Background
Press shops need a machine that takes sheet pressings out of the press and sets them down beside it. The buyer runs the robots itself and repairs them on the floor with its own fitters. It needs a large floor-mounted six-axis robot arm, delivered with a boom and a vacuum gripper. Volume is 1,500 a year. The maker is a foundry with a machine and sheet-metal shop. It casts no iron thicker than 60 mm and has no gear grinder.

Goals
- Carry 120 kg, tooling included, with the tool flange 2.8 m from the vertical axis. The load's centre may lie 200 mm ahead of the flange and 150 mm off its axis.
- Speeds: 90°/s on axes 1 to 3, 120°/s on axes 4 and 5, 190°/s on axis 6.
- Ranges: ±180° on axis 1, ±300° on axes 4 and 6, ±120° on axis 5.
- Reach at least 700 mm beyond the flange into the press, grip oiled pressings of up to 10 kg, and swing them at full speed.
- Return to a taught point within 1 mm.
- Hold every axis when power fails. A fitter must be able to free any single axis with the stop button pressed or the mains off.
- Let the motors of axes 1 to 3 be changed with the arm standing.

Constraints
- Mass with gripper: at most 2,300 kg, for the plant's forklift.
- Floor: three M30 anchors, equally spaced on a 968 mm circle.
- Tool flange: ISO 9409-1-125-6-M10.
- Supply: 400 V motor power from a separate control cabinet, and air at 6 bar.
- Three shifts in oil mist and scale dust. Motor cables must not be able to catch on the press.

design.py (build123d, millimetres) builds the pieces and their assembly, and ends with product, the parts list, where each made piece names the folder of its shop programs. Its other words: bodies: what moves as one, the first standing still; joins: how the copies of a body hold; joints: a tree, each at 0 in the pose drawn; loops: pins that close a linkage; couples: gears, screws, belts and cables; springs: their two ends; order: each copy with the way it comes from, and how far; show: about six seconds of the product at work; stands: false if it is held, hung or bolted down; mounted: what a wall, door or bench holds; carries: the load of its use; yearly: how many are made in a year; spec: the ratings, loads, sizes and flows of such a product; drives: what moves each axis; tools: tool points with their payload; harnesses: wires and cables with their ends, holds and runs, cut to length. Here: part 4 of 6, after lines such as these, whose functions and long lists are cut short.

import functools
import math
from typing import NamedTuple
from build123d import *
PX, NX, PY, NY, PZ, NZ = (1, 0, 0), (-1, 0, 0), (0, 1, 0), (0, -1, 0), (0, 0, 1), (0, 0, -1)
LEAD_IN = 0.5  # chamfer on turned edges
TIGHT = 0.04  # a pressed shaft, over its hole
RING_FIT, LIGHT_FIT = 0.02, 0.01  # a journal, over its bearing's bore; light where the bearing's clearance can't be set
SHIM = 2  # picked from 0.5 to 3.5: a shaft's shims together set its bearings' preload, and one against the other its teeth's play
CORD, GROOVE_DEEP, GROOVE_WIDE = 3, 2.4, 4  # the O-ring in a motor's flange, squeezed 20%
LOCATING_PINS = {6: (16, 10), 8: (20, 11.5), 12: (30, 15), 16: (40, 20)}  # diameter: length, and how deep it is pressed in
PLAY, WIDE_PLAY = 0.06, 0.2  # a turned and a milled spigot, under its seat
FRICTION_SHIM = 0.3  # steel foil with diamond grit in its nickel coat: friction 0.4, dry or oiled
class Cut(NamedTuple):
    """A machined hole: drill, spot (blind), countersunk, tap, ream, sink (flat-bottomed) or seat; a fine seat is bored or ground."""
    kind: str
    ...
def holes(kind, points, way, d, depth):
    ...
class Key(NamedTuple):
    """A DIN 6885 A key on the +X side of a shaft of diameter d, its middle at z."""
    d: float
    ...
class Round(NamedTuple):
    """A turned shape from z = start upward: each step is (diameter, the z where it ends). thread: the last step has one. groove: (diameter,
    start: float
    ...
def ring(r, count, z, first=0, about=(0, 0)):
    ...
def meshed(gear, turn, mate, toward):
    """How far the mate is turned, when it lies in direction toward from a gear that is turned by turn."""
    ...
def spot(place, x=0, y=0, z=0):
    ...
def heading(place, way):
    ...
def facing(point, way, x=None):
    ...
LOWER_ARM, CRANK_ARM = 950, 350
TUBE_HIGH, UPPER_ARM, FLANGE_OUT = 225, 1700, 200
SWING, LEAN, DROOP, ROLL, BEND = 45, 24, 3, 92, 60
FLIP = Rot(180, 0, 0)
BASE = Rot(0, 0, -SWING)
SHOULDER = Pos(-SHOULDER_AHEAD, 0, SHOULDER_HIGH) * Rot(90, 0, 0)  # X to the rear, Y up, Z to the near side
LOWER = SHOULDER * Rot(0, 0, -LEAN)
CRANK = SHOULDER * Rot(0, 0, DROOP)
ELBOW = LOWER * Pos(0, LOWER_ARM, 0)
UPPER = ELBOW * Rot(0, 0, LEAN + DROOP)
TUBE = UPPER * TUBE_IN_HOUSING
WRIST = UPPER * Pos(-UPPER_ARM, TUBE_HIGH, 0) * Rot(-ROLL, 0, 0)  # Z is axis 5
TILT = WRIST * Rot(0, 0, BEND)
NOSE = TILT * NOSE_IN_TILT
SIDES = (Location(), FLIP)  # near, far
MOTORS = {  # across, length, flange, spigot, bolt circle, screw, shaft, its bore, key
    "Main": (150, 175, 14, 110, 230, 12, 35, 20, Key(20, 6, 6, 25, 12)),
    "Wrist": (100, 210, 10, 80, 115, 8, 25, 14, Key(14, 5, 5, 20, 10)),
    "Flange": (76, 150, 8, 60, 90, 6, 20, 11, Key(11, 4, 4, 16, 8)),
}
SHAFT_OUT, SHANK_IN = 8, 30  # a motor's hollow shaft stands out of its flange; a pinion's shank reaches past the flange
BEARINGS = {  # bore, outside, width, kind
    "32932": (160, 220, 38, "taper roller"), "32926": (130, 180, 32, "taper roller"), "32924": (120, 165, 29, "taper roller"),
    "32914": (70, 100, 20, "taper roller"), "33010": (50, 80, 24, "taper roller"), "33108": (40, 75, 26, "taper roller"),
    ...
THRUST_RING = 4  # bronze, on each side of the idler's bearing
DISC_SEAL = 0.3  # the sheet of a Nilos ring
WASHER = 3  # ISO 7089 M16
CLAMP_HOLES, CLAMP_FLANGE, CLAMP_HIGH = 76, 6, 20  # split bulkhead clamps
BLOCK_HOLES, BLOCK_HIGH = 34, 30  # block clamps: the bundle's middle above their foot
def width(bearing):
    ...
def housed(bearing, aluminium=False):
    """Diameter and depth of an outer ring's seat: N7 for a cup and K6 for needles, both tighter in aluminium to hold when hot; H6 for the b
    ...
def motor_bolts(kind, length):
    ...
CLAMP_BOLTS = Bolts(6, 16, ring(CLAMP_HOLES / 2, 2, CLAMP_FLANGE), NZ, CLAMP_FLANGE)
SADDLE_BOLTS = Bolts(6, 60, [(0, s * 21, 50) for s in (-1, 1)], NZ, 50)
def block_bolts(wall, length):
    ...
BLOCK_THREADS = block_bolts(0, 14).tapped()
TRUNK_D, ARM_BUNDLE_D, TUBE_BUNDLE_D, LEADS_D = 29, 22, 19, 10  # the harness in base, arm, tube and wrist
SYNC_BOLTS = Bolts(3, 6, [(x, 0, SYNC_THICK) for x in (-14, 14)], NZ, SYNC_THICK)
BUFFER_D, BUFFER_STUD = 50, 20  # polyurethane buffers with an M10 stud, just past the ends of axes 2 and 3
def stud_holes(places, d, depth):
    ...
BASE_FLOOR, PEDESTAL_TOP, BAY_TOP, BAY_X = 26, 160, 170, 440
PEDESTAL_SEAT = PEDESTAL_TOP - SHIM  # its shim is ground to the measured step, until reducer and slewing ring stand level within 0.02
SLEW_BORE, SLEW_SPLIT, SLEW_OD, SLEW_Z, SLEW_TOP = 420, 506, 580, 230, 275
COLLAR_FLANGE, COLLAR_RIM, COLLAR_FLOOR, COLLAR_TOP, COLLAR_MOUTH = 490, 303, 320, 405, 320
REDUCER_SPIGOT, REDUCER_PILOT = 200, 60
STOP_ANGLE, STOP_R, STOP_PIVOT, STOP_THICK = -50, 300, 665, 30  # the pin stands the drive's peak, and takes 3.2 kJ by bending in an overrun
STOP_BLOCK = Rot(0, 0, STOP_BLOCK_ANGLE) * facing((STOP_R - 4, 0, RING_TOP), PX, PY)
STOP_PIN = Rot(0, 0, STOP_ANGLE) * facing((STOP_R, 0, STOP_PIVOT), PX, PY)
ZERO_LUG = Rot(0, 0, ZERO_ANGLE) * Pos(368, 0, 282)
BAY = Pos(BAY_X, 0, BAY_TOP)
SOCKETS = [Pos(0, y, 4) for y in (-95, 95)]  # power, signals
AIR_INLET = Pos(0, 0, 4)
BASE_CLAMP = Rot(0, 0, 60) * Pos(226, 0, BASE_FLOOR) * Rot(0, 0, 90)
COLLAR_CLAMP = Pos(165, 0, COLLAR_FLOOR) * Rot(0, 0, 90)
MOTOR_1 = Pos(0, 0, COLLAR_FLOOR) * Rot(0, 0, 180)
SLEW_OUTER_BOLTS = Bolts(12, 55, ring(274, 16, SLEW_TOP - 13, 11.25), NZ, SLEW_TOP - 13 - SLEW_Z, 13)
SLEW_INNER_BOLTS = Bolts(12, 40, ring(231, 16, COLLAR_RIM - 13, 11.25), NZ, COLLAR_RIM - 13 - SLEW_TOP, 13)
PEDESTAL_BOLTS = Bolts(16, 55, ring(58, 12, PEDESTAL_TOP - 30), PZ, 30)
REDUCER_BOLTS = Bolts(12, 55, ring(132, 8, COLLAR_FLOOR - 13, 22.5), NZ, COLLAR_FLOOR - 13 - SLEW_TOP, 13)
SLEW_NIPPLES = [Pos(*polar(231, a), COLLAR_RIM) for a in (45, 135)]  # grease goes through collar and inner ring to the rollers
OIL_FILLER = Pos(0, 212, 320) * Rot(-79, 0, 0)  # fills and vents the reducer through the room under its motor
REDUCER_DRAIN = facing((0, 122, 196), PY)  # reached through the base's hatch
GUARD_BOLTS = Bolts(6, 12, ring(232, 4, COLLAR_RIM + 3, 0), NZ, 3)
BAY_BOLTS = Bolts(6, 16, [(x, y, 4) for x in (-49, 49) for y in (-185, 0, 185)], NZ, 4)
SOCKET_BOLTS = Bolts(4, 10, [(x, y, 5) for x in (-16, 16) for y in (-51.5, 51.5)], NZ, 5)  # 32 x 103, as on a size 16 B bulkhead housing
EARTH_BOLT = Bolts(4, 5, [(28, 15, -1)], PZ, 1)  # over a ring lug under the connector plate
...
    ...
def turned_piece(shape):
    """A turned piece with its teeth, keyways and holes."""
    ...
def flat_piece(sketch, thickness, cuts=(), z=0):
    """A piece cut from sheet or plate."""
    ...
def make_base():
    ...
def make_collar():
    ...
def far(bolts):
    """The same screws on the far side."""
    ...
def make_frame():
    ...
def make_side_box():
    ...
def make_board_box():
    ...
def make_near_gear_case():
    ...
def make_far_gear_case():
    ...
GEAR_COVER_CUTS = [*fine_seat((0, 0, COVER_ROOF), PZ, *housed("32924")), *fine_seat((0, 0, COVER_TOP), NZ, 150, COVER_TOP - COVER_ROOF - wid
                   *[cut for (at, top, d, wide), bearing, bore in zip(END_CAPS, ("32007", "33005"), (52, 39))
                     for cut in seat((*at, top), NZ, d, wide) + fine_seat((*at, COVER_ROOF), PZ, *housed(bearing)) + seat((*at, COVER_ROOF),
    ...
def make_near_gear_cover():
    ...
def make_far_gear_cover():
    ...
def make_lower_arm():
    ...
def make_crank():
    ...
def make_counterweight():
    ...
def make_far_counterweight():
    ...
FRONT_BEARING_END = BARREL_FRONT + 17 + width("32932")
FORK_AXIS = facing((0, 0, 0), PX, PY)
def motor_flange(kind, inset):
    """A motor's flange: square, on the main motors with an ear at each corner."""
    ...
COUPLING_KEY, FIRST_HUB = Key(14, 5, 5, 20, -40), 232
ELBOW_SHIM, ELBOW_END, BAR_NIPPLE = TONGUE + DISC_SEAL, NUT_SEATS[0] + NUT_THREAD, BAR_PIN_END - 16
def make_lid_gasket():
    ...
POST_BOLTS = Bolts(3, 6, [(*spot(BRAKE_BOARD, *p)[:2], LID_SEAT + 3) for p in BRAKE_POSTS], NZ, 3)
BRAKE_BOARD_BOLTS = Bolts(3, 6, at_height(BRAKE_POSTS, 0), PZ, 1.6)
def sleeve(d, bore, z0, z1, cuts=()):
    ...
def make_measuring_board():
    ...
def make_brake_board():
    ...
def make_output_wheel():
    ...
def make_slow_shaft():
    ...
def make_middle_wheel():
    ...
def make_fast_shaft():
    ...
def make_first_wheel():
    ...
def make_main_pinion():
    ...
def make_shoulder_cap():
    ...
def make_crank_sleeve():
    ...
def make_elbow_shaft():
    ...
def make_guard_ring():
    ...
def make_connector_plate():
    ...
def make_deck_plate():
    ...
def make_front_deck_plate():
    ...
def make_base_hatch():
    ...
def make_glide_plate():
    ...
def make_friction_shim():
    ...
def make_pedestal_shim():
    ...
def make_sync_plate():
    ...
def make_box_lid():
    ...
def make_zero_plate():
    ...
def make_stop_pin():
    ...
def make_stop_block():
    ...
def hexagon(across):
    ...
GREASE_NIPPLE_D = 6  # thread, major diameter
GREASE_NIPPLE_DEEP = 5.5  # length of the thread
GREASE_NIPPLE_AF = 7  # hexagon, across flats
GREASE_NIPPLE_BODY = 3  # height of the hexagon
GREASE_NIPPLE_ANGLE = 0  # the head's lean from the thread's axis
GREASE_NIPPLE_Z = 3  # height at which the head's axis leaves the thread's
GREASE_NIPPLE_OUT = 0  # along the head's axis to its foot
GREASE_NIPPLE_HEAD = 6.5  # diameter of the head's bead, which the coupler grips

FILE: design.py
def make_grease_nipple_nipple():
    lean = math.radians(GREASE_NIPPLE_ANGLE)
    along = (math.sin(lean), 0, math.cos(lean))
    with BuildPart() as nipple:
        Cylinder(GREASE_NIPPLE_D / 2, GREASE_NIPPLE_DEEP, align=(Align.CENTER, Align.CENTER, Align.MAX))
        chamfer(nipple.edges().group_by(Axis.Z)[0], 0.6)
        with BuildSketch():
            RegularPolygon(GREASE_NIPPLE_AF / 2, 6, major_radius=False, rotation=30)  # a flat faces +x
        extrude(amount=GREASE_NIPPLE_BODY)
        with BuildSketch(Plane(origin=(0, 0, GREASE_NIPPLE_Z), x_dir=(along[2], 0, -along[0]), z_dir=(0, -1, 0))):  # half the head
            f = GREASE_NIPPLE_OUT
            Polygon((0, 0), (3, 0), (3, f), (2.45, f + 1.4), (2.45, f + 2.8), (GREASE_NIPPLE_HEAD / 2, f + 3.8), (GREASE_NIPPLE_HEAD / 2, f + 4.9), (1.6, f + 7.5), (0, f + 7.5), align=None)
        revolve(axis=Axis((0, 0, GREASE_NIPPLE_Z), along))
        with Locations(Plane(origin=(0, 0, GREASE_NIPPLE_Z), x_dir=(along[2], 0, -along[0]), z_dir=along).offset(GREASE_NIPPLE_OUT + 7.5)):
            Cylinder(1, 1, mode=Mode.SUBTRACT)
            with Locations((0, 0, -0.9)):
                Sphere(0.9)  # the ball that closes it
        with Locations((0, 0, -GREASE_NIPPLE_DEEP)):
            Cylinder(1.25, GREASE_NIPPLE_DEEP + GREASE_NIPPLE_Z, align=(Align.CENTER, Align.CENTER, Align.MIN), mode=Mode.SUBTRACT)
    return nipple.part


CIRCLIP_THICK = 2.5
CIRCLIP_LUG = 7.8  # height of the lugs, across the ring
CIRCLIP_BACK = 6.4  # the ring's width opposite the gap
CIRCLIP_HOLE = 3  # plier holes
CIRCLIP_GAP = 9.6  # between the lugs, fitted


def make_circlip():
    """DIN 472, sprung into its groove."""
    outer = CIRCLIP_GROOVE / 2
    reach, across = outer - CIRCLIP_LUG + CIRCLIP_HOLE, CIRCLIP_GAP / 2 + CIRCLIP_HOLE  # a plier hole from the middle of the ring, and of the gap
    angle = math.asin(across / reach)
    with BuildPart() as circlip:
        with BuildSketch() as flat:
            Circle(outer + CIRCLIP_BACK)
            with Locations((0, -0.2 * CIRCLIP_BACK)):
                Circle(outer - 0.8 * CIRCLIP_BACK, mode=Mode.SUBTRACT)  # off centre: the ring thins towards its lugs
            with Locations(Rot(0, 0, math.degrees(angle))):
                with Locations((-CIRCLIP_GAP / 4, -outer)):
                    Rectangle(2 * CIRCLIP_HOLE + CIRCLIP_GAP / 2, 2 * CIRCLIP_LUG)
            mirror(about=Plane.YZ)
            Circle(outer, mode=Mode.INTERSECT)
            Rectangle(CIRCLIP_GAP, 2 * outer, align=(Align.CENTER, Align.MAX), mode=Mode.SUBTRACT)
            fillet(flat.vertices(), 0.2 * CIRCLIP_BACK)
            with Locations(*[(side * across, -reach * math.cos(angle)) for side in (-1, 1)]):
                Circle(CIRCLIP_HOLE / 2, mode=Mode.SUBTRACT)
        extrude(amount=CIRCLIP_THICK)
    return circlip.part


def make_flush_nipple():
    """DIN 3405 A, to drive in."""
    with BuildPart() as nipple:
        spin([(1, -5.5), (3, -5.5), (3, 0), (4, 0), (4, 1.5), (3, 1.5), (1, 0)])
    return nipple.part


def make_dowel(d, length):
    return turned_piece(Round(0, [(d, length)]))


def make_diamond_pin(d):
    """Above its neck it is relieved along X, and bears on two lands across it."""
    (length, shank), r = LOCATING_PINS[d], d / 2
    with BuildPart() as pin:
        spin([(0, 0), (r - LEAD_IN, 0), (r, LEAD_IN), (r, shank), (0.7 * r, shank), (0.7 * r, shank + 1), (r - LIGHT_FIT / 2, shank + 1), (r - LIGHT_FIT / 2, length - 1), (r - LEAD_IN, length), (0, length)])
        for turn in (0, 180):
            pad(outline([(r / 4, r), (0.75 * r, 0), (r / 4, -r), (d, -r), (d, r)]), shank, length, place=Rot(0, 0, turn), mode=Mode.SUBTRACT)
    return pin.part


def make_key(width, height, length):
    return flat_piece(key_sketch(Key(0, width, height, length, 0)), height)


def make_bearing_ring(size, outer):
    """A taper roller bearing's cup has its back on z = 0; the rolling elements are drawn with the inner ring."""
    bore, d, wide, kind = BEARINGS[size]
    r0, r1 = bore / 2, d / 2
    at = lambda f: r0 + f * (r1 - r0)
    with BuildPart() as piece:
        if kind == "taper roller" and outer:
            spin([(at(0.62), 0), (r1, 0), (r1, 0.8 * wide), (at(0.86), 0.8 * wide)])
        elif kind == "taper roller":
            spin([(r0, 0), (at(0.28), 0), (at(0.28), 0.08 * wide), (at(0.644) - 0.03, 0.08 * wide), (at(0.86) - 0.03, 0.8 * wide), (at(0.45), 0.88 * wide), (at(0.45), wide), (r0, wide)])
        elif outer:
            spin([(at(0.7), 0), (r1, 0), (r1, wide), (at(0.7), wide), (at(0.7), 0.8 * wide), (at(0.8), 0.7 * wide), (at(0.8), 0.3 * wide), (at(0.7), 0.2 * wide)])
        else:
            spin([(r0, 0), (at(0.32), 0), (at(0.32), 0.2 * wide), (at(0.7) - 0.03, 0.2 * wide), (at(0.8) - 0.03, 0.3 * wide), (at(0.8) - 0.03, 0.7 * wide), (at(0.7) - 0.03, 0.8 * wide), (at(0.32), 0.8 * wide), (at(0.32), wide), (r0, wide)])
        if kind == "needle roller":  # grease groove and hole
            pad(disc(d + 2) - disc(d - 1.6), wide / 2 - 2, wide / 2 + 2, mode=Mode.SUBTRACT)
            machine(holes("drill", [(r1, 0, wide / 2)], NX, 3, r1))
    return piece.part


def make_shaft_seal(d, outside, wide):
    """DIN 3760 A; the oil is at +Z."""
    r, room = d / 2, (outside + 2 * TIGHT - d) / 2
    with BuildPart() as seal:
        spin([(r + a * room, b * wide) for a, b in [(0.25, 0), (1, 0), (1, 1), (0.75, 1), (0.75, 0.3), (0.4, 0.3), (0.4, 0.95), (0.25, 0.95), (0, 0.75), (0, 0.68)]])
    return seal.part


def make_nilos_ring():
    """Clamped to the cone's back, its lip runs on the cup."""
    bore, d, wide, _ = BEARINGS["33010"]
    line = [(bore / 2 + 0.1, 0), (d / 2 - 5, 0), (d / 2 - 1, 0.02 - 0.2 * wide)]
    with BuildPart() as seal:
        spin(line + [(r + DISC_SEAL * bool(k), z + DISC_SEAL) for k, (r, z) in enumerate(line)][::-1])
    return seal.part


def make_end_cap(d, wide):
    r = d / 2 + TIGHT
    with BuildPart() as cap:
        spin([(0, -2), (r - 2, -2), (r - 2, -wide), (r, -wide), (r, 0, 1), (0, 0)])
    return cap.part


def make_snap_bushing():
    """Lines the mouth of the cable trunnion."""
    r = TRUNNION_BORE / 2 + TIGHT
    with BuildPart() as bushing:
        spin([(r - 2, -10), (r, -10), (r, 0), (r + 3, 0), (r + 3, 1.5), (r - 2, 1.5, 3)])
    return bushing.part


def make_shim(d, outside):
    return sleeve(outside, d + 0.2, 0, SHIM)


def make_o_ring(bore):
    with BuildPart() as seal:
        Torus((bore + CORD) / 2, CORD / 2)
    return seal.part


def make_button_boot():
    with BuildPart() as boot:
        spin([(2.6, -1.5), (3.8, -1.5), (4.6, 0), (4.1, 0), (4.1, 3), (6, 3), (6, 4.2, 0.8), (0, 4.2), (0, 3.5), (2.6, 3.5)])
    return boot.part


def make_v_ring():
    r = COLLAR_FLANGE / 2
    with BuildPart() as seal:
        spin([(r - 1, 6), (r + 14, -0.4), (r + 16, -0.4), (r + 16, 1.5), (r + 5, 8), (r + 9, 10), (r + 7, 18), (r - 1, 18)])
    return seal.part


def make_slewing_outer_ring():
    r, middle = SLEW_SPLIT / 2, (SLEW_Z + SLEW_TOP) / 2
    with BuildPart() as piece:
        spin([(r + 1, SLEW_Z + 3), (r, SLEW_Z + 1), (r + 1, SLEW_Z), (SLEW_OD / 2, SLEW_Z), (SLEW_OD / 2, SLEW_TOP), (r + 1, SLEW_TOP), (r, SLEW_TOP - 1), (r + 1, SLEW_TOP - 3),
              (r + 1, middle + 8), (r + 9, middle), (r + 1, middle - 8)])
        machine(SLEW_OUTER_BOLTS.clear())
    return piece.part


def make_slewing_inner_ring():
    r, middle = SLEW_SPLIT / 2 - 0.1, (SLEW_Z + SLEW_TOP) / 2
    with BuildPart() as piece:
        spin([(SLEW_BORE / 2, SLEW_Z), (r, SLEW_Z), (r, middle - 9), (r + 9, middle), (r, middle + 9), (r, SLEW_TOP), (SLEW_BORE / 2, SLEW_TOP)])
        machine(SLEW_INNER_BOLTS.tapped())
        for x, y, _ in map(spot, SLEW_NIPPLES):
            machine(holes("spot", [(x, y, SLEW_TOP)], NZ, 6, SLEW_TOP - middle + 3))
            machine(holes("drill", [(x, y, middle)], (x, y, 0), 4, 35))
    return piece.part


def motor_stations(kind):
    """Where winding, brake and resolver end along a motor."""
    return [f * MOTORS[kind][1] for f in (0.66, 0.8, 0.92)]


def motor_sockets(kind):
    """The mouths of the power and the signal socket, with their diameters; the axis 6 motor has one gland."""
    across, long, *_ = MOTORS[kind]
    if kind == "Main":
        return [(facing((across / 2 + 4, y, long - 32), PX, PZ), d) for y, d in ((14, 24), (-16, 16))]
    if kind == "Wrist":
        return [(facing((0, y, long + 8), PZ, PX), d) for y, d in ((-18, 20), (18, 16))]
    return [(facing((across / 2 + 3, 0, REDUCER_6_BACK), PX, PZ), 18)]


def make_motor_case(kind):
    across, long, flange, spigot, _, _, shaft, *_ = MOTORS[kind]
    winding, _, resolver = motor_stations(kind)
    corner = 0.3 * across - 8 * (kind == "Main")
    with BuildPart() as case:
        pad(octagon(across / 2, corner, 6), long - 16, long)
        fillet(case.edges().group_by(Axis.Z)[-1], 3)
        pad(octagon(across / 2 - 1.5, corner, 6), 0, long - 16)
        pad(octagon(across / 2, corner, 6), 0, long - 18)
        for x, y, _ in ring(across / 2 - 8, 4, long, 45) * (kind == "Main"):  # the end cover's screws
            for recess in (disc(11) - disc(8.5), hexagon(4)):
                pad(recess, long - 3, long, place=Pos(x, y), mode=Mode.SUBTRACT)
        if kind == "Main":  # the cover over its terminals
            lid = Rot(0, 0, 45) * facing(((across - corner) / math.sqrt(2) + 4, 0, 124), PX, PY)
            pad(oblong(-22, 22, -32, 32, 5), -5, 0, 15, lid)
            for x in (-14, 14):
                pad(disc(8.5, x, -22) - Pos(x, -22) * hexagon(4), 0, 3, place=lid)
        pad(motor_flange(kind, 0), 0, flange)
        pad(disc(spigot + 2 * GROOVE_WIDE), 0, GROOVE_DEEP, mode=Mode.SUBTRACT)
        pad(disc(spigot - PLAY), -3, GROOVE_DEEP)
        for place, d in motor_sockets(kind):
            pad(disc(d), -10, 0, place=place)
        spin([(0, -3), (shaft / 2 + 0.05, -3), (shaft / 2 + 0.05, 20), (0.28 * across, 20), (0.28 * across, winding), (0.4 * across, winding), (0.4 * across, resolver), (0, resolver)], mode=Mode.SUBTRACT)
        machine(motor_bolts(kind, 0)._replace(sink=14).clear())
    return case.part


def make_motor_rotor(kind):
    across, _, _, _, _, _, shaft, bore, key = MOTORS[kind]
    winding, _, resolver = motor_stations(kind)
    with BuildPart() as rotor:
        spin([(bore / 2, -SHAFT_OUT), (shaft / 2, -SHAFT_OUT), (shaft / 2, 20.1), (0.28 * across - 0.5, 20.1), (0.28 * across - 0.5, winding - 2), (shaft / 2, winding - 2), (shaft / 2, resolver - 0.1),
              (0, resolver - 0.1), (0, SHANK_IN + 2), (bore / 2, SHANK_IN + 2)])
        keyway(key, -SHAFT_OUT, SHANK_IN)
    return rotor.part


def make_motor_brake(kind):
    winding, brake, _ = motor_stations(kind)
    return sleeve(0.8 * MOTORS[kind][0], MOTORS[kind][6] + 0.4, winding, brake)


def make_motor_resolver(kind):
    _, brake, resolver = motor_stations(kind)
    return sleeve(MOTORS[kind][6] + 28, MOTORS[kind][6] + 0.6, brake + 3, resolver)


def keyed_shank(kind, place):
    key = MOTORS[kind][-1]
    pad(disc(key.d), -SHAFT_OUT - 2, SHANK_IN, place=place)
    pad(key_sketch(key), 0, key.height, place=place * key_place(key))


def make_base_reducer_case():
    with BuildPart() as case:
        spin([(100.1, 170), (122, 170), (122, 232), (145, 232), (145, SLEW_TOP), ((REDUCER_SPIGOT - PLAY) / 2, SLEW_TOP), ((REDUCER_SPIGOT - PLAY) / 2, SLEW_TOP + 6), (13.55, SLEW_TOP + 6), (13.55, 265),
              (108, 265), (108, 190), (100.1, 190)])
        machine(REDUCER_BOLTS.tapped() + stud_holes([REDUCER_DRAIN], 20, 12) + holes("drill", ring(40, 2, SLEW_TOP + 6, 90), NZ, 12, 17))
    return case.part


def make_base_reducer_output():
    r = (REDUCER_PILOT - PLAY) / 2
    with BuildPart() as output:
        spin([(0, PEDESTAL_TOP - 5), (r, PEDESTAL_TOP - 5), (r, PEDESTAL_TOP), (100, PEDESTAL_TOP), (100, 190.1), (107.9, 190.1), (107.9, 264.9), (20.5, 264.9), (20.5, 230), (0, 230)])
        machine(PEDESTAL_BOLTS.tapped())
    return output.part


def make_base_reducer_input():
    with BuildPart() as shaft:
        spin([(0, 230.1), (20, 230.1), (20, 264.9), (13.5, 264.9), (13.5, COLLAR_FLOOR - SHAFT_OUT), (0, COLLAR_FLOOR - SHAFT_OUT)])
        keyed_shank("Main", MOTOR_1)
    return shaft.part


GEARBOX_IN = facing((MOTOR_5_SEAT - GEARBOX_X, 0, 0), PX, NZ)  # the axis 5 motor, seen from its gearbox


def make_tilt_gearbox_case():
    r = (GEARBOX_D - PLAY) / 2
    with BuildPart() as case:
        spin([(0, -48), (r - 2, -48, 6), (r - 2, 60), (r, 62), (r, GEARBOX_SEAT), (GEARBOX_FLANGE / 2, GEARBOX_SEAT), (GEARBOX_FLANGE / 2, GEARBOX_SEAT + 9),
              (GEARBOX_STUB / 2 + 0.05, GEARBOX_SEAT + 9), (GEARBOX_STUB / 2 + 0.05, 60), (42, 60), (42, 16), (0, 16)])
        spin([(0, -60), (15.6, -60), (15.6, -40), (12.05, -40), (12.05, -20), (0, -20)], GEARBOX_IN, Mode.SUBTRACT)
        machine(GEARBOX_BOLTS.moved(Pos(-GEARBOX_X, 0)).clear() + holes("drill", [(GEARBOX_CIRCLE, 0, GEARBOX_SEAT)], PZ, 8, 9))
    return case.part


def make_tilt_gearbox_output():
    with BuildPart() as output:
        spin([(0, 16.1), (41.9, 16.1), (41.9, 59.9), (GEARBOX_STUB / 2, 59.9), (GEARBOX_STUB / 2, GEARBOX_END), (TILT_KEY.d / 2, GEARBOX_END), (TILT_KEY.d / 2, 66), (0, 66)])
        keyway(TILT_KEY, 68, GEARBOX_END)
    return output.part


def make_tilt_gearbox_input():
    with BuildPart() as shaft:
        spin([(0, -59.9), (15.5, -59.9), (15.5, -40.1), (12, -40.1), (12, -28), (7, -28), (7, -54), (0, -54)])
        keyway(COUPLING_KEY, -53, -28)
    return shaft.part


MOTOR_6_BOLTS = motor_bolts("Flange", 20).moved(MOTOR_6)


def make_flange_reducer_case():
    r, spigot = (REDUCER_6_SPIGOT - PLAY) / 2, MOTORS["Flange"][3] / 2
    with BuildPart() as case:
        spin([(spigot, REDUCER_6_BACK), (r, REDUCER_6_BACK), (r, NOSE_FACE), (NOSE_R, NOSE_FACE), (NOSE_R, REDUCER_6_FRONT), (52.1, REDUCER_6_FRONT), (52.1, 160), (58, 160), (58, 134),
              (10.55, 134), (10.55, REDUCER_6_BACK + 4), (spigot, REDUCER_6_BACK + 4)])
        machine(REDUCER_6_BOLTS.clear() + MOTOR_6_BOLTS.tapped() + stud_holes(REDUCER_6_PORTS, 6, 10))
        machine([Cut("drill", spot(place), heading(place, NZ), 4, 24) for place in REDUCER_6_PORTS])
    return case.part


def make_flange_reducer_output():
    with BuildPart() as output:
        spin([(0, 150), (16.5, 150), (16.5, 134.1), (57.9, 134.1), (57.9, 159.9), (52, 159.9), (52, FLANGE_BACK), (20, FLANGE_BACK), (20, FLANGE_BACK - 4), (0, FLANGE_BACK - 4)])
        machine(FLANGE_BOLTS.tapped())
    return output.part


def make_flange_reducer_input():
    with BuildPart() as shaft:
        spin([(0, REDUCER_6_BACK + SHAFT_OUT), (10.5, REDUCER_6_BACK + SHAFT_OUT), (10.5, 134.1), (16, 134.1), (16, 149.9), (0, 149.9)])
        keyed_shank("Flange", MOTOR_6)
    return shaft.part


def make_rod_end():
    """ISO 12240-4, series E, bore 35; the shank points to -Y."""
    with BuildPart() as housing:
        spin([(0, 32), (10, 32), (18, 40), (18, SHANK_THREAD[1]), (0, SHANK_THREAD[1])], facing((0, 0, 0), NY))
        spin([(0, 38), (3.5, 38), (3.5, 44), (2.4, 46), (3.2, 49), (2, 51), (0, 51)], facing((0, 0, 0), PX))  # its grease nipple
        pad(disc(82), -10.5, 10.5)
        Sphere(24.03, mode=Mode.SUBTRACT)
    return housing.part


def make_rod_end_ball():
    with BuildPart() as ball:
        Sphere(24)
        pad(disc(60) - disc(BALL_BORE), -BALL_WIDE / 2, BALL_WIDE / 2, mode=Mode.INTERSECT)
    return ball.part


def make_oil_plug():
    """DIN 908 M20 x 1.5."""
    with BuildPart() as plug:
        spin([(0, -14), (10, -14), (10, 0), (12.5, 0), (12.5, 4), (0, 4)])
        pad(hexagon(10), -3.5, 4, mode=Mode.SUBTRACT)
    return plug.part


def make_breather_plug(plain):
    with BuildPart() as plug:
        add(plain)
        pad(disc(3), -14, 0, mode=Mode.SUBTRACT)
    return plug.part


def make_drain_plug():
    with BuildPart() as plug:
        pad(disc(20), -10, 0)
        pad(hexagon(10), -5, 0, mode=Mode.SUBTRACT)
    return plug.part


def make_inlet_nut():
    return flat_piece(hexagon(24) - disc(20), 3)


def make_lock_nut():
    """Slotted as DIN 981 KM 7, with a nylon ring."""
    with BuildPart() as nut:
        spin([(NUT_D / 2, 0), (23, 0), (26, 1.5), (26, 8), (23, 8), (23, BAR_NUT, 1.5), (NUT_D / 2, BAR_NUT)])
        with PolarLocations(26, 4):
            Box(4, 5, 2 * BAR_NUT, mode=Mode.SUBTRACT)
    return nut.part


def make_buffer():
    with BuildPart() as buffer:
        spin([(0, -20), (4, -20), (4, 0), (15, 0), (15, 20, 2), (0, 20)])
    return buffer.part


def make_stop_buffer(high):
    with BuildPart() as buffer:
        spin([(0, -BUFFER_STUD), (5, -BUFFER_STUD), (5, 0), (BUFFER_D / 2, 0), (BUFFER_D / 2, high, 4), (0, high)])
    return buffer.part


def make_tube_plug():
    r = BOOM_D / 2 - BOOM_WALL + TIGHT
    with BuildPart() as plug:
        spin([(0, 0), (r - 3, 0), (r - 3, -14), (r - 1, -14), (r, -12), (r, 0), (BOOM_D / 2, 0), (BOOM_D / 2, 4, 2), (0, 4)])
    return plug.part


def make_vacuum_cup():
    with BuildPart() as cup:
        spin([(2.5, -10), (5, -10), (5, 0), (9, 0), (9, 26), (30, 44), (28, 45), (6, 29), (2.5, 29)])
        with PolarLocations(14, 8), Locations((0, 0, 38.5)):  # the tread
            Box(9, 5, 7)
    return cup.part


def make_hose_fitting():
    with BuildPart() as fitting:
        spin([(2, -6), (4, -6), (4, 0), (8, 0), (8, 18), (2, 18)])
    return fitting.part


def hose_nipple():
    """The M20 x 1.5 shank of a bulkhead fitting, with its push-in end."""
    spin([(3, -26), (8, -26), (8, -11), (10, -11), (10, 0), (13.5, 0), (13.5, 8), (3, 8)])


def make_air_inlet():
    with BuildPart() as inlet:
        hose_nipple()
        spin([(3, 8), (6, 8), (6, 30), (3, 30)])
    return inlet.part


EJECTOR_PORTS = [facing((22, y, z), PX) for y in (-9, 9) for z in (18, 34)]
EJECTOR_SOCKET = facing((-46, 0, 34), NX)


def make_ejector():
    with BuildPart() as ejector:
        hose_nipple()
        pad(oblong(-40, 22, -20, 20, 4), 8, 44)
        pad(disc(12), -8, 0, place=EJECTOR_SOCKET)
        for y in (-17, 2):  # its two valves
            pad(oblong(-34, 8, y, y + 15, 2), 44, 60)
        machine(holes("drill", [(0, 0, 0)], PZ, 6, 36) + holes("drill", [(0, -11, z) for z in (18, 34)], PY, 5, 22) + holes("drill", [p.position for p in EJECTOR_PORTS], NX, 4, 22))
    return ejector.part


def make_cable_gland():
    with BuildPart() as gland:
        spin([(3, -8), (5, -8), (5, 0), (6, 0), (6, 18, 2), (VALVE_CABLE_D / 2, 18), (VALVE_CABLE_D / 2, 6), (3, 2)])
        pad(hexagon(13) - disc(8), 0, 10)
    return gland.part


def make_rescue_socket():
    with BuildPart() as socket:
        spin([(0, -9), (10, -9), (10, 0), (7.5, 0), (7.5, 18, 1), (0, 18)])
        pad(hexagon(24), 0, 4)
    return socket.part


def make_socket():
    """Heavy-duty bulkhead housing, size 16 B, with its insert."""
    with BuildPart() as socket:
        pad(oblong(-22, 22, -57, 57, 4), 0, 5)
        pad(oblong(-21, 21, -46, 46, 4), 5, 29)
        pad(oblong(-18, 18, -43, 43, 2), 12, 29, mode=Mode.SUBTRACT)
        pad(oblong(-16, 16, -42, 42, 2), -10, 20)
        machine(SOCKET_BOLTS.clear())
    return socket.part


def make_bulkhead_clamp(bore):
    with BuildPart() as clamp:
        pad(belt([(-CLAMP_HOLES / 2, 0, 8), (0, 0, 21), (CLAMP_HOLES / 2, 0, 8), (0, 0, 21)]), 0, CLAMP_FLANGE)
        pad(disc(38), CLAMP_FLANGE, CLAMP_HIGH)
        machine(CLAMP_BOLTS.clear() + holes("drill", [(0, 0, 0)], PZ, bore, CLAMP_HIGH))
    return clamp.part


def make_block_clamp(bore, cuts, half):
    with BuildPart() as clamp:
        pad(oblong(-12, 12, -half, half, 4), 0, 2 * half - 6)
        machine(cuts + holes("drill", [(-12, 0, BLOCK_HIGH)], PX, bore, 24))
    return clamp.part


def make_p_clip(d, bolt):
    with BuildPart() as clip:
        pad(disc(d + 3, 0, d / 2 + 1.6), -6, 6, place=FORK_AXIS)
        pad(oblong(-6, 6, -3, bolt.points[0][1] + 6, 2), 0, 1.5)
        machine(bolt.clear() + holes("drill", [(-6, 0, d / 2 + 1.6)], PX, d, 12))
    return clip.part


def make_conduit_cuff():
    r, half = BRACKET_BORE / 2 + TIGHT, BRACKET_THICK / 2
    with BuildPart() as cuff:
        spin([(24, -half - 4), (r + 3, -half - 4, 1), (r + 3, -half), (r, -half), (r, half), (r + 1, half), (r, half + 4), (r, 24, 1), (24, 24)])
    return cuff.part


def make_battery():
    with BuildPart() as battery:
        pad(oblong(-42, 42, -7, 7, 3), 0, 10)
        pad(oblong(-28, 28, -24, 24, 5), 0, 18)
        machine(BATTERY_BOLTS.tapped())
    return battery.part


def make_standoff():
    return flat_piece(hexagon(5.5) - disc(3), 10)


# ================================================================ where the pieces go
def shoulder_shafts(side, turn):
    """Places of output wheel, slow shaft, fast shaft and motor rotor, with their teeth in mesh."""
    slow = meshed(OUTPUT_WHEEL, turn, SLOW_PINION, SHAFT_ANGLES[0])
    fast = meshed(MIDDLE_WHEEL, slow, FAST_PINION, SHAFT_ANGLES[1])
    rotor = meshed(FIRST_WHEEL, fast, MAIN_PINION, SHAFT_ANGLES[2])
    hub, slow, fast, rotor = [SHOULDER * Pos(*at) * Rot(0, 0, a) * side for at, a in (((0, 0), turn), (SLOW_AT, slow), (FAST_AT, fast), (MOTOR_AT, rotor))]
    return hub, slow, fast, rotor * Pos(0, 0, MOTOR_PAD)


HUBS, SLOWS, FASTS, SHOULDER_ROTORS = zip(shoulder_shafts(SIDES[0], -LEAN), shoulder_shafts(SIDES[1], DROOP))

ROLL_TURN = meshed(TUBE_WHEEL, 0, ROLL_PINION, ROLL_ANGLES[0])
ROLL_SHAFT = TUBE * Pos(*ROLL_AT) * Rot(0, 0, ROLL_TURN)
IDLER_TURN = meshed(TILT_WHEEL, 0, IDLER, 0)
IDLER_PIN, GEARBOX = UNDER * Pos(IDLER_X, 0), UNDER * Pos(GEARBOX_X, 0)
GEARBOX_OUT = GEARBOX * Rot(0, 0, meshed(IDLER, IDLER_TURN, TILT_PINION, 0))
MOTOR_KINDS = ("Main", "Main", "Main", "Wrist", "Wrist", "Flange")
MOTOR_PLACES = [MOTOR_1, *[SHOULDER * Pos(*MOTOR_AT) * side * Pos(0, 0, MOTOR_PAD) for side in SIDES], TUBE * MOTOR_4, WRIST * MOTOR_5, NOSE * MOTOR_6]
ROTORS = [MOTOR_1, *SHOULDER_ROTORS, TUBE * Pos(*MOTOR_4_AT, MOTOR_4_SEAT) * Rot(0, 0, meshed(ROLL_WHEEL, ROLL_TURN, MOTOR_4_PINION, ROLL_ANGLES[1])) * FLIP, *MOTOR_PLACES[4:]]
PINS = [SHOULDER * Pos(*PIN_AT) * side for side in SIDES]
BAR_PINS = [CRANK * Pos(CRANK_ARM, 0), UPPER * Pos(CRANK_ARM, 0)]
PIVOTS = {**{f"bar {n}": (pin, "NA6908") for n, pin in enumerate(BAR_PINS, 1)}, **{f"eye {n}": (ELBOW * side * Pos(0, 0, CAN_OUT), "NA5908") for n, side in enumerate(SIDES, 1)}}
PIVOT_FACES = {name: [middle * side * Pos(0, 0, width(size) / 2) for side in SIDES] for name, (middle, size) in PIVOTS.items()}
IDLER_FACES = [IDLER_PIN * Pos(0, 0, IDLER_MIDDLE) * side * Pos(0, 0, width("NA4908") / 2) for side in SIDES]
EYES = [can * Rot(90, turn, 0) * Pos(0, 0, -EYE_THICK / 2) for can, turn in zip(CANS, (180, 0))]
SYNC_PLATES = [*FRAME_SYNCS, TUBE * TUBE_SYNC, WRIST * FORK_SYNC]
HOSE_RINGS = [place * facing((BRACKET_FOOT + BRACKET_THICK / 2, 0, high), NX) for place, high in ((TUBE * REAR_BRACKET, REAR_BRACKET_HIGH), (NOSE * FRONT_BRACKET, FRONT_BRACKET_HIGH))]
ROD_ENDS = [can * Pos(0, 0, CAN_SPAN) * Rot(90, 0, 0) for can in CANS]
FITTINGS = [NOSE * stem * STEM_PORT for stem in STEMS]


def motor_part(axis, part):
    kind = MOTOR_KINDS[axis - 1]
    return f"{kind} motor {part}-{MOTOR_KINDS[:axis].count(kind)}"


def motor(axis):
    return [motor_part(axis, part) for part in ("case", "rotor", "brake", "resolver")]


class Standard(NamedTuple):
    """A copy of a standard part: the set that it belongs to, and the copy that carries it."""
    name: str
    place: Location
    set: str
    host: str
    pressed: bool


STANDARDS = []


def standard(piece, set_, places, host, pressed=False):
    for place in places:
        STANDARDS.append(Standard(f"{piece}-{len(places_of(piece)) + 1}", place, set_, host, pressed))


def places_of(piece):
    return [s.place for s in STANDARDS if s.name.rpartition("-")[0] == piece]


def copies(set_):
    return [s.name for s in STANDARDS if s.set == set_]


def screws(set_, bolts, frames, host):
    standard(f"Screw M{bolts.d}x{bolts.length}", set_, [frame * facing(p, -Vector(bolts.way)) for frame in frames for p in bolts.points], host)


def washers(set_, bolts, frame, host):
    standard(f"Washer M{bolts.d}", f"{set_} washers", [frame * facing(p, -Vector(bolts.way)) for p in bolts.on(WASHER)], host)


def bearing(set_, size, place, housing, shaft):
    standard(f"Bearing {size} outer ring", set_, [place], housing, housed(size)[0] < BEARINGS[size][1])
    standard(f"Bearing {size} inner ring", set_, [place], shaft, True)


def shim(set_, size, place, shaft):
    standard(f"Shim {size}", set_, [place], shaft)


def shaft_key(key, frame, shaft):
    standard(f"Key {key.width}x{key.height}x{key.length}", f"key of {shaft}", [frame * key_place(key)], shaft, True)


def dowels(set_, size, frame, points, z, host):
    standard(f"Dowel {size}", set_, [frame * Pos(*p[:2], z) for p in points], host, True)


def diamond_pin(set_, d, face, at, host, centre=(0, 0)):
    """It stands in a joint face, relieved toward the dowel or spigot at centre."""
    length, deep = LOCATING_PINS[d]
    standard(f"Diamond pin {d}x{length}", set_, [face * facing((*at[:2], -deep), PZ, (centre[0] - at[0], centre[1] - at[1], 0))], host, True)


def pin_pair(set_, d, face, points, host):
    length, deep = LOCATING_PINS[d]
    dowels(set_, f"{d}x{length}", face, points[:1], -deep, host)
    diamond_pin(set_, d, face, points[1], host, points[0])


def up(z):
    return Pos(0, 0, z)


def down(z):
    return Pos(0, 0, z) * FLIP


WORLD = Location()
screws("pedestal", PEDESTAL_BOLTS, [BASE], "Base-1")
screws("slewing outer", SLEW_OUTER_BOLTS, [BASE], "Base-1")
screws("bay", BAY_BOLTS, [BASE * BAY], "Base-1")
screws("sockets", SOCKET_BOLTS, [BASE * BAY * s for s in SOCKETS], "Base-1")
screws("earth", EARTH_BOLT, [BASE * BAY], "Base-1")
standard("Inlet nut", "inlet nut", [BASE * BAY * FLIP], "Base-1")
screws("stop block", STOP_BOLT, [BASE * STOP_BLOCK], "Base-1")
screws("zero plate", ZERO_BOLTS, [BASE * ZERO_LUG], "Base-1")
screws("base clamp", SADDLE_BOLTS, [BASE * BASE_CLAMP], "Base-1")
screws("base hatch", BASE_HATCH_BOLTS, [BASE * BASE_HATCH], "Base-1")
standard("Flat screw", "glides", [BASE * place * Pos(p) for place in GLIDES for p in GLIDE_BOLTS.points], "Base-1")
for n, (place, host) in enumerate(zip(SYNC_PLATES, ("Frame-1", "Frame-1", "Arm tube-1", "Wrist fork-1")), 1):
    screws(f"sync {n}", SYNC_BOLTS, [place], host)
standard("Tall stop buffer", "lean buffers", LEAN_BUFFERS, "Frame-1")
standard("Stop buffer", "deck buffers", DECK_BUFFERS, "Frame-1")
standard("Stop buffer", "fold buffers", [CRANK * b for b in FOLD_BUFFERS], "Crank-1")
screws("slewing inner", SLEW_INNER_BOLTS, [WORLD], "Frame-1")
screws("reducer", REDUCER_BOLTS, [WORLD], "Frame-1")
standard("Grease nipple", "slewing nipples", SLEW_NIPPLES, "Collar-1")
standard("Vent plug", "oil filler", [OIL_FILLER], "Collar-1")
standard("Drain plug", "reducer drain", [REDUCER_DRAIN], "Base reducer case-1")
screws("guard", GUARD_BOLTS, [WORLD], "Frame-1")
screws("neck", NECK_BOLTS, [WORLD], "Frame-1")
screws("neck", NECK_SIDE_BOLTS, [WORLD], "Frame-1")
screws("deck", DECK_BOLTS, [WORLD], "Frame-1")
screws("collar clamp", CLAMP_BOLTS, [COLLAR_CLAMP], "Frame-1")
screws("deck clamp", CLAMP_BOLTS._replace(length=12), [DECK_CLAMP], "Frame-1")
screws("shelf clamp", CLAMP_BOLTS, [SHELF_CLAMP], "Frame-1")
screws("board box", BOX_BOLTS, [BOARD_BOX], "Frame-1")
screws("box lid", LID_BOLTS, [BOARD_BOX], "Frame-1")
screws("measuring board", MEASURING_BOLTS, [BOARD_BOX * MEASURING_BOARD], "Frame-1")
screws("brake board", BRAKE_BOARD_BOLTS, [BOARD_BOX * BRAKE_BOARD], "Frame-1")
screws("posts", POST_BOLTS, [BOARD_BOX], "Frame-1")
standard("Inlet nut", "rescue nut", [BOARD_BOX * RESCUE_SOCKET * down(-3)], "Box lid-1")
screws("battery", BATTERY_BOLTS, [BOARD_BOX * BATTERY], "Frame-1")
standard("Button boot", "boots", [BOARD_BOX * Pos(*spot(BRAKE_BOARD, *p)[:2], LID_SEAT) for p in BUTTONS], "Box lid-1", True)
for axis, (kind, place) in enumerate(zip(MOTOR_KINDS, MOTOR_PLACES), 1):
    standard(f"O-ring {MOTORS[kind][3]}", f"motor ring {axis}", [place * up(GROOVE_DEEP / 2)], motor_part(axis, "case"))
screws("side box", SIDE_BOX_BOLTS, [SHOULDER], "Frame-1")
screws("motor 1", motor_bolts("Main", 30), [MOTOR_1], "Frame-1")
pin_pair("neck dowels", 16, up(COLLAR_TOP), NECK_DOWELS, "Collar-1")
dowels("cross pin", "16x60", STOP_PIN, [(0, 0)], -32, "Frame-1")
for n, (side, name) in enumerate(zip(SIDES, ("Near", "Far")), 1):
    case, cover, handed = f"{name} gear case-1", f"{name} gear cover-1", far if n == 2 else lambda bolts: bolts
    hub, slow, fast = HUBS[n - 1], SLOWS[n - 1], FASTS[n - 1]
    screws(f"case {n}", handed(CASE_BOLTS), [SHOULDER], case)
    for bolts in (RIM_BOLTS, SUMP_BOLTS):
        screws(f"cover {n}", handed(bolts), [SHOULDER], case)
    screws(f"motor {n + 1}", motor_bolts("Main", 30), [MOTOR_PLACES[n]], case)
    screws(f"hub {n}", (ARM_BOLTS, CRANK_BOLTS)[n - 1], [hub], f"Output wheel-{n}")
    screws(f"elbow {n}", ELBOW_BOLTS, [ELBOW * side], "Lower arm-1")
    pin_pair(f"cover dowels {n}", 8, SHOULDER * side * up(CASE_SPLIT), [spot(side, *p) for p in COVER_DOWELS], case)
    for piece, (x, y, z) in zip(("Breather plug", "Oil plug", "Oil plug"), OIL_PLUGS):
        standard(piece, f"plugs {n}", [SHOULDER * Pos(x, y) * side * up(z - 6)], cover)
    for at, top, d, wide in END_CAPS:
        standard(f"Cap {d}x{wide}", f"end caps {n}", [SHOULDER * Pos(*at) * side * up(top)], cover, True)
    standard("Drain plug", f"drain {n}", [SHOULDER * facing((DRAIN[0], DRAIN[1] + 1, spot(side, z=DRAIN[2])[2]), NY)], case)
    for size, place, carrier in (("120x130", hub, "Output wheel"), ("35x45", slow, "Slow shaft"), ("25x35", fast, "Fast shaft")):
        shim(f"shims {n}", size, place * up(COVER_ROOF - SHIM), f"{carrier}-{n}")
    shim(f"slow shim {n}", "40x50", slow * up(WELL_FLOOR), f"Slow shaft-{n}")
    shim(f"fast shim {n}", "25x35", fast * up(CASE_FLOOR), f"Fast shaft-{n}")
    shim(f"elbow shim {n}", "50x58", ELBOW * side * up(ELBOW_SHIM), f"Elbow shaft-{n}")
    standard("Nilos ring", f"elbow seal {n}", [ELBOW * side * up(TONGUE)], f"Elbow shaft-{n}")
    standard("Flush nipple", f"elbow nipple {n}", [ELBOW * side * up(ELBOW_END)], f"Elbow shaft-{n}", True)
    standard("Grease nipple", f"bar nipple {n}", [BAR_PINS[n - 1] * down(-BAR_NIPPLE)], f"Bar pin-{n}")
    standard("Lock nut", f"bar nut {n}", [BAR_PINS[n - 1] * down(-BAR_NUT_SEAT)], f"Bar pin-{n}")
    standard("Grease nipple", f"eye nipple {n}", [EYES[n - 1] * EYE_NIPPLE], f"Can eye-{n}")
    standard("Seal 130x160x12", f"hub seal {n}", [hub * up(HUB_SEAL)], case, True)
    standard("Seal 120x150x12", f"hub end seal {n}", [hub * down(HUB_END_SEAL)], cover, True)
    diamond_pin(f"hub pin {n}", 12, hub * down(HUB_FACE + FRICTION_SHIM), spot(FLIP, *HUB_PIN), f"Output wheel-{n}")
    bearing(f"hub inboard {n}", "32926", hub * up(WELL_FLOOR - width("32926")), case, f"Output wheel-{n}")
    bearing(f"slow inboard {n}", "33108", slow * up(WELL_FLOOR - width("33108")), case, f"Slow shaft-{n}")
    bearing(f"fast inboard {n}", "33005", fast * up(CASE_FLOOR - width("33005")), case, f"Fast shaft-{n}")
    bearing(f"hub outboard {n}", "32924", hub * down(COVER_ROOF + width("32924")), cover, f"Output wheel-{n}")
    bearing(f"slow outboard {n}", "32007", slow * down(COVER_ROOF + width("32007")), cover, f"Slow shaft-{n}")
    bearing(f"fast outboard {n}", "33005", fast * down(COVER_ROOF + width("33005")), cover, f"Fast shaft-{n}")
    bearing(f"elbow bearing {n}", "33010", ELBOW * side * up(TONGUE - width("33010")), "Elbow housing-1", f"Elbow shaft-{n}")
    for pivot, eye, pin in ((f"eye {n}", f"Can eye-{n}", f"Elbow shaft-{n}"), (f"bar {n}", "Parallel bar-1", f"Bar pin-{n}")):
        middle, size = PIVOTS[pivot]
        bearing(f"{pivot} bearing", size, middle * up(-width(size) / 2), eye, pin)
        standard("Seal 50x62x5", f"{pivot} seals", PIVOT_FACES[pivot], eye, True)  # lips outward, so that old grease gets out
    standard("Wrapped bush", f"piston bush {n}", [CANS[n - 1] * down(PISTON_Z + 10)], f"Piston-{n}", True)
    standard("Circlip", f"circlip {n}", [CANS[n - 1] * up(GUIDE_RING_FACE)], f"Can bottom-{n}")
    shaft_key(SLOW_KEY, slow, f"Slow shaft-{n}")
    shaft_key(FAST_KEY, fast, f"Fast shaft-{n}")
    shaft_key(MOTORS["Main"][-1], ROTORS[n], f"Main pinion-{n}")
for n, side in enumerate((1, -1), 1):
    screws(f"counterweight {n}", WEIGHT_BOLTS._replace(points=[p for p in WEIGHT_BOLTS.points if side * p[2] > 0]), [CRANK], "Crank-1")
    screws(f"slabs {n}", SLAB_BOLTS if side > 0 else far(SLAB_BOLTS), [CRANK], "Crank-1")
diamond_pin("sleeve pin", 12, HUBS[1] * down(CRANK_FACE + FRICTION_SHIM), spot(FLIP, *HUB_PIN), "Crank sleeve-1")
bearing("crank bearing", "61926", HUBS[1] * up(70), "Lower arm-1", "Crank sleeve-1")
screws("arm clamps", block_bolts(ARM_WALL, 25), [LOWER * c for c in ARM_CLAMPS], "Lower arm-1")
screws("keel clamp", block_bolts(TONGUE - 44, 45), [UPPER * KEEL_CLAMP], "Elbow housing-1")
screws("roof clip", HOSE_CLIP_BOLT, [UPPER * ROOF_CLIP], "Elbow housing-1")
screws("flank clip", HOSE_CLIP_BOLT, [UPPER * FLANK_CLIP], "Elbow housing-1")
screws("side plate", SIDE_PLATE_BOLTS, [UPPER * SIDE_PLATE], "Elbow housing-1")
screws("rear cover", REAR_BOLTS, [TUBE], "Elbow housing-1")
screws("rear clamp", CLAMP_BOLTS._replace(length=12), [TUBE * REAR_CLAMP], "Elbow housing-1")
screws("dome", DOME_BOLTS, [TUBE], "Elbow housing-1")
screws("motor 4", motor_bolts("Wrist", 25), [MOTOR_PLACES[3]], "Elbow housing-1")
pin_pair("rear dowels", 6, TUBE * up(DRUM_SPLIT), REAR_DOWELS, "Elbow housing-1")
standard("Buffer", "buffers", [UPPER * b for b in BUFFERS], "Elbow housing-1")
standard("Seal 190x220x15", "tube seal", [TUBE * up(BARREL_FRONT)], "Elbow housing-1", True)
standard("Seal 70x90x10", "rear seal", [TUBE * down(REAR_ROOF + 11)], "Rear cover-1", True)
bearing("tube front", "32932", TUBE * down(FRONT_BEARING_END), "Elbow housing-1", "Arm tube-1")
bearing("tube rear", "32926", TUBE * up(DRUM_FLOOR - width("32926")), "Elbow housing-1", "Arm tube-1")
bearing("roll front", "32004", ROLL_SHAFT * up(DRUM_FLOOR - width("32004")), "Elbow housing-1", "Roll shaft-1")
bearing("roll rear", "32004", ROLL_SHAFT * down(REAR_ROOF + width("32004")), "Rear cover-1", "Roll shaft-1")
shim("roll shim", "20x28", ROLL_SHAFT * up(REAR_ROOF - SHIM), "Roll shaft-1")
shim("roll front shim", "20x28", ROLL_SHAFT * up(DRUM_FLOOR), "Roll shaft-1")
shim("tube shim", "130x142", TUBE * up(DRUM_FLOOR), "Arm tube-1")
standard("Oil plug", "rear plugs", [TUBE * Pos(p) for p in REAR_PLUGS], "Rear cover-1")
diamond_pin("tube pin", 8, TUBE * up(TUBE_END), TUBE_PIN, "Arm tube-1")
shaft_key(ROLL_KEY, ROLL_SHAFT, "Roll shaft-1")
shaft_key(MOTORS["Wrist"][-1], ROTORS[3], "Roll pinion-1")
screws("tube end", TUBE_END_BOLTS, [TUBE], "Arm tube-1")
screws("extension", TUBE_BOLTS, [TUBE], "Arm tube-1")
screws("wrist", WRIST_BOLTS, [TUBE], "Arm tube-1")
washers("extension", TUBE_BOLTS, TUBE, "Arm tube-1")
washers("wrist", WRIST_BOLTS, TUBE, "Arm tube-1")
screws("extension clamp", EXTENSION_CLAMP_BOLTS, [EXTENSION * EXTENSION_CLAMP], "Arm tube-1")
screws("wrist hatch", WRIST_HATCH_BOLTS, [EXTENSION * WRIST_HATCH], "Arm tube-1")
screws("rear bracket", BRACKET_BOLTS, [TUBE * REAR_BRACKET], "Arm tube-1")
screws("wrist cover", WRIST_COVER_BOLTS, [UNDER], "Wrist fork-1")
screws("gearbox", GEARBOX_BOLTS, [UNDER], "Wrist fork-1")
diamond_pin("gearbox pin", 8, UNDER * up(GEARBOX_SEAT), GEARBOX_PIN, "Wrist fork-1", (GEARBOX_X, 0))
diamond_pin("wrist pin", 6, UNDER * up(GEAR_SPLIT), WRIST_PIN, "Wrist fork-1", (IDLER_X, 0))
standard("Oil plug", "wrist plug", [UNDER * Pos(WRIST_PLUG)], "Wrist cover-1")
screws("cable lid", CABLE_LID_BOLTS, [WRIST], "Wrist fork-1")
screws("clip", CLIP_BOLT, [WRIST * WRIST_CLIP, WRIST * COIL_CLIP], "Wrist fork-1")
screws("trunnion clip", CLIP_BOLT, [TILT * TRUNNION_CLIP], "Cable trunnion-1")
screws("motor 5", motor_bolts("Wrist", 25), [MOTOR_PLACES[4]], "Wrist fork-1")
standard("Seal 70x90x10", "cable side seal", [WRIST * up(FORK_GAP)], "Wrist fork-1", True)
standard("Seal 70x90x10", "gear side seal", [UNDER * up(FORK_GAP)], "Wrist fork-1", True)
bearing("cable side bearing", "32914", WRIST * up(TILT_SEAL), "Wrist fork-1", "Cable trunnion-1")
bearing("gear side bearing", "32914", UNDER * up(TILT_SEAL), "Wrist fork-1", "Tilt wheel-1")
shim("trunnion shim", "70x80", TILT * up(TILT_BEARING), "Cable trunnion-1")
shim("tilt pinion shim", "32x45", GEARBOX_OUT * up(GEARBOX_END), "Tilt pinion-1")
bearing("tilt pinion bearing", "NA4904", GEARBOX * up(PINION_BEARING), "Wrist cover-1", "Tilt pinion-1")
for n, face in enumerate(IDLER_FACES, 1):
    shim(f"idler shim {n}", "40x50", face * up(THRUST_RING), "Idler pin-1")
bearing("idler bearing", "NA4908", IDLER_PIN * up(IDLER_MIDDLE - width("NA4908") / 2), "Idler-1", "Idler pin-1")
shaft_key(MOTORS["Wrist"][-1], ROTORS[4], "Coupling shaft-1")
shaft_key(COUPLING_KEY, ROTORS[4], "Coupling shaft-1")
shaft_key(TILT_KEY, GEARBOX_OUT, "Tilt pinion-1")
screws("tilt wheel", TILT_WHEEL_BOLTS, [UNDER], "Tilt housing-1")
screws("trunnion", TRUNNION_BOLTS, [TILT], "Tilt housing-1")
screws("flange reducer", REDUCER_6_BOLTS, [NOSE], "Tilt housing-1")
standard("Grease nipple", "axis 6 grease", [NOSE * REDUCER_6_PORTS[0]], "Flange reducer case-1")
screws("axis 6 grease", BLANKING_BOLT, [NOSE * REDUCER_6_PORTS[1]], "Flange reducer case-1")
screws("motor 6", MOTOR_6_BOLTS, [NOSE], "Tilt housing-1")
screws("nose lid", NOSE_LID_BOLTS, [NOSE], "Tilt housing-1")
screws("front bracket", BRACKET_BOLTS, [NOSE * FRONT_BRACKET], "Tilt housing-1")
screws("fork blank", BLANKING_BOLT, [WRIST * FORK_BLANK], "Wrist fork-1")
screws("nose blanks", BLANKING_BOLT, [NOSE * b for b in NOSE_BLANKS], "Tilt housing-1")
standard("Snap bushing", "trunnion bushing", [TILT * up(TRUNNION_TOP)], "Cable trunnion-1", True)
for place, name in zip(HOSE_RINGS, ("Rear", "Front")):
    standard("Conduit cuff", f"{name} cuff", [place], f"{name} hose bracket-1", True)
screws("tool flange", FLANGE_BOLTS, [NOSE], "Tool flange-1")
screws("boom", BOOM_BOLTS, [NOSE], "Tool flange-1")
screws("hose clips", HOSE_CLIP_BOLT, [NOSE * c for c in HOSE_CLIPS], "Tool flange-1")
standard("Tube plug", "boom plug", [NOSE * up(BOOM_END)], "Boom tube-1", True)
screws("stems", STEM_BOLT, [NOSE * s for s in STEMS], "Tool flange-1")
dowels("tool dowel", "10x30", NOSE, [TOOL_DOWEL], FLANGE_OUT - 15.5, "Tool flange-1")
for n in (1, 2):
    screws(f"hangers {n}", HANGER_BOLTS, [NOSE * h for h in HANGERS[2 * n - 2:2 * n]], "Tool flange-1")
    screws(f"rack {n}", RACK_BOLTS, [NOSE * h for h in HANGERS[2 * n - 2:2 * n]], "Tool flange-1")


def each(places, piece):
    return [place * piece for place in places]

if __name__ == "__main__":
    assembly = Compound(children=[
        BASE * make_base(),  # Base-1
        BASE * BAY * make_connector_plate(),  # Connector plate-1
        *each([BASE * BAY * s for s in SOCKETS], make_socket()),  # Socket
        BASE * BAY * AIR_INLET * make_air_inlet(),  # Air inlet-1
        BASE * STOP_BLOCK * make_stop_block(),  # Stop block-1
        BASE * ZERO_LUG * make_zero_plate(),  # Zero plate-1
        BASE * BASE_HATCH * make_base_hatch(),  # Base hatch-1
        *each([BASE * g for g in GLIDES], make_glide_plate()),  # Glide plate
        BASE * BASE_CLAMP * make_block_clamp(TRUNK_D, SADDLE_BOLTS.clear(), 28),  # Saddle clamp-1
        BASE * make_slewing_outer_ring(),  # Slewing outer ring-1
        WORLD * make_slewing_inner_ring(),  # Slewing inner ring-1
        BASE * up(PEDESTAL_SEAT) * make_pedestal_shim(),  # Pedestal shim-1
        BASE * make_base_reducer_output(),  # Base reducer output-1
        WORLD * make_base_reducer_case(),  # Base reducer case-1
        WORLD * make_base_reducer_input(),  # Base reducer input-1
        WORLD * make_collar(),  # Collar-1
        up(SLEW_TOP) * make_v_ring(),  # V ring-1
        up(COLLAR_RIM) * make_guard_ring(),  # Guard ring-1
        COLLAR_CLAMP * make_bulkhead_clamp(TRUNK_D),  # Trunk clamp-1
        WORLD * make_frame(),  # Frame-1
        STOP_PIN * up(-STOP_THICK / 2) * make_stop_pin(),  # Stop pin-1
        up(DECK) * make_deck_plate(),  # Deck plate-1
        up(DECK) * make_front_deck_plate(),  # Front deck plate-1
        *each(SYNC_PLATES, make_sync_plate()),  # Sync plate
        *each([DECK_CLAMP, SHELF_CLAMP], make_bulkhead_clamp(ARM_BUNDLE_D)),  # Bulkhead clamp
        SHOULDER * make_side_box(),  # Side box-1
        BOARD_BOX * make_board_box(),  # Board box-1
        BOARD_BOX * up(BOX_DEEP - (GASKET - GASKET_FITTED) / 2) * make_lid_gasket(),  # Lid gasket-1
        BOARD_BOX * up(LID_SEAT) * make_box_lid(),  # Box lid-1
        BOARD_BOX * MEASURING_BOARD * make_measuring_board(),  # Measuring board-1
        BOARD_BOX * BRAKE_BOARD * make_brake_board(),  # Brake board-1
        *each([BOARD_BOX * BRAKE_BOARD * Pos(*p, 1.6) for p in BRAKE_POSTS], make_standoff()),  # Standoff
        BOARD_BOX * BATTERY * make_battery(),  # Battery-1
        BOARD_BOX * RESCUE_SOCKET * make_rescue_socket(),  # Rescue socket-1
        *each(MOTOR_PLACES[:3], make_motor_case("Main")),  # Main motor case
        *each(ROTORS[:3], make_motor_rotor("Main")),  # Main motor rotor
        *each(MOTOR_PLACES[:3], make_motor_brake("Main")),  # Main motor brake
        *each(MOTOR_PLACES[:3], make_motor_resolver("Main")),  # Main motor resolver
        SHOULDER * make_near_gear_case(),  # Near gear case-1
        SHOULDER * make_far_gear_case(),  # Far gear case-1
        SHOULDER * make_near_gear_cover(),  # Near gear cover-1
        SHOULDER * make_far_gear_cover(),  # Far gear cover-1
        *each([SHOULDER * side for side in SIDES], make_shoulder_cap()),  # Shoulder cap
        *each(HUBS, make_output_wheel()),  # Output wheel
        *each([hub * up(HUB_FACE) for hub in HUBS] + [HUBS[1] * up(CRANK_FACE)], make_friction_shim()),  # Friction shim
        *each(SLOWS, make_slow_shaft()),  # Slow shaft
        *each(SLOWS, make_middle_wheel()),  # Middle wheel
        *each(FASTS, make_fast_shaft()),  # Fast shaft
        *each(FASTS, make_first_wheel()),  # First wheel
        *each(SHOULDER_ROTORS, make_main_pinion()),  # Main pinion
        LOWER * make_lower_arm(),  # Lower arm-1
        *each([LOWER * c for c in ARM_CLAMPS] + [UPPER * KEEL_CLAMP], make_block_clamp(ARM_BUNDLE_D, BLOCK_THREADS, 25)),  # Block clamp
        *each([ELBOW * side for side in SIDES], make_elbow_shaft()),  # Elbow shaft
        CRANK * make_crank(),  # Crank-1
        HUBS[1] * make_crank_sleeve(),  # Crank sleeve-1
        CRANK * make_counterweight(),  # Counterweight-1
        CRANK * make_far_counterweight(),  # Far counterweight-1
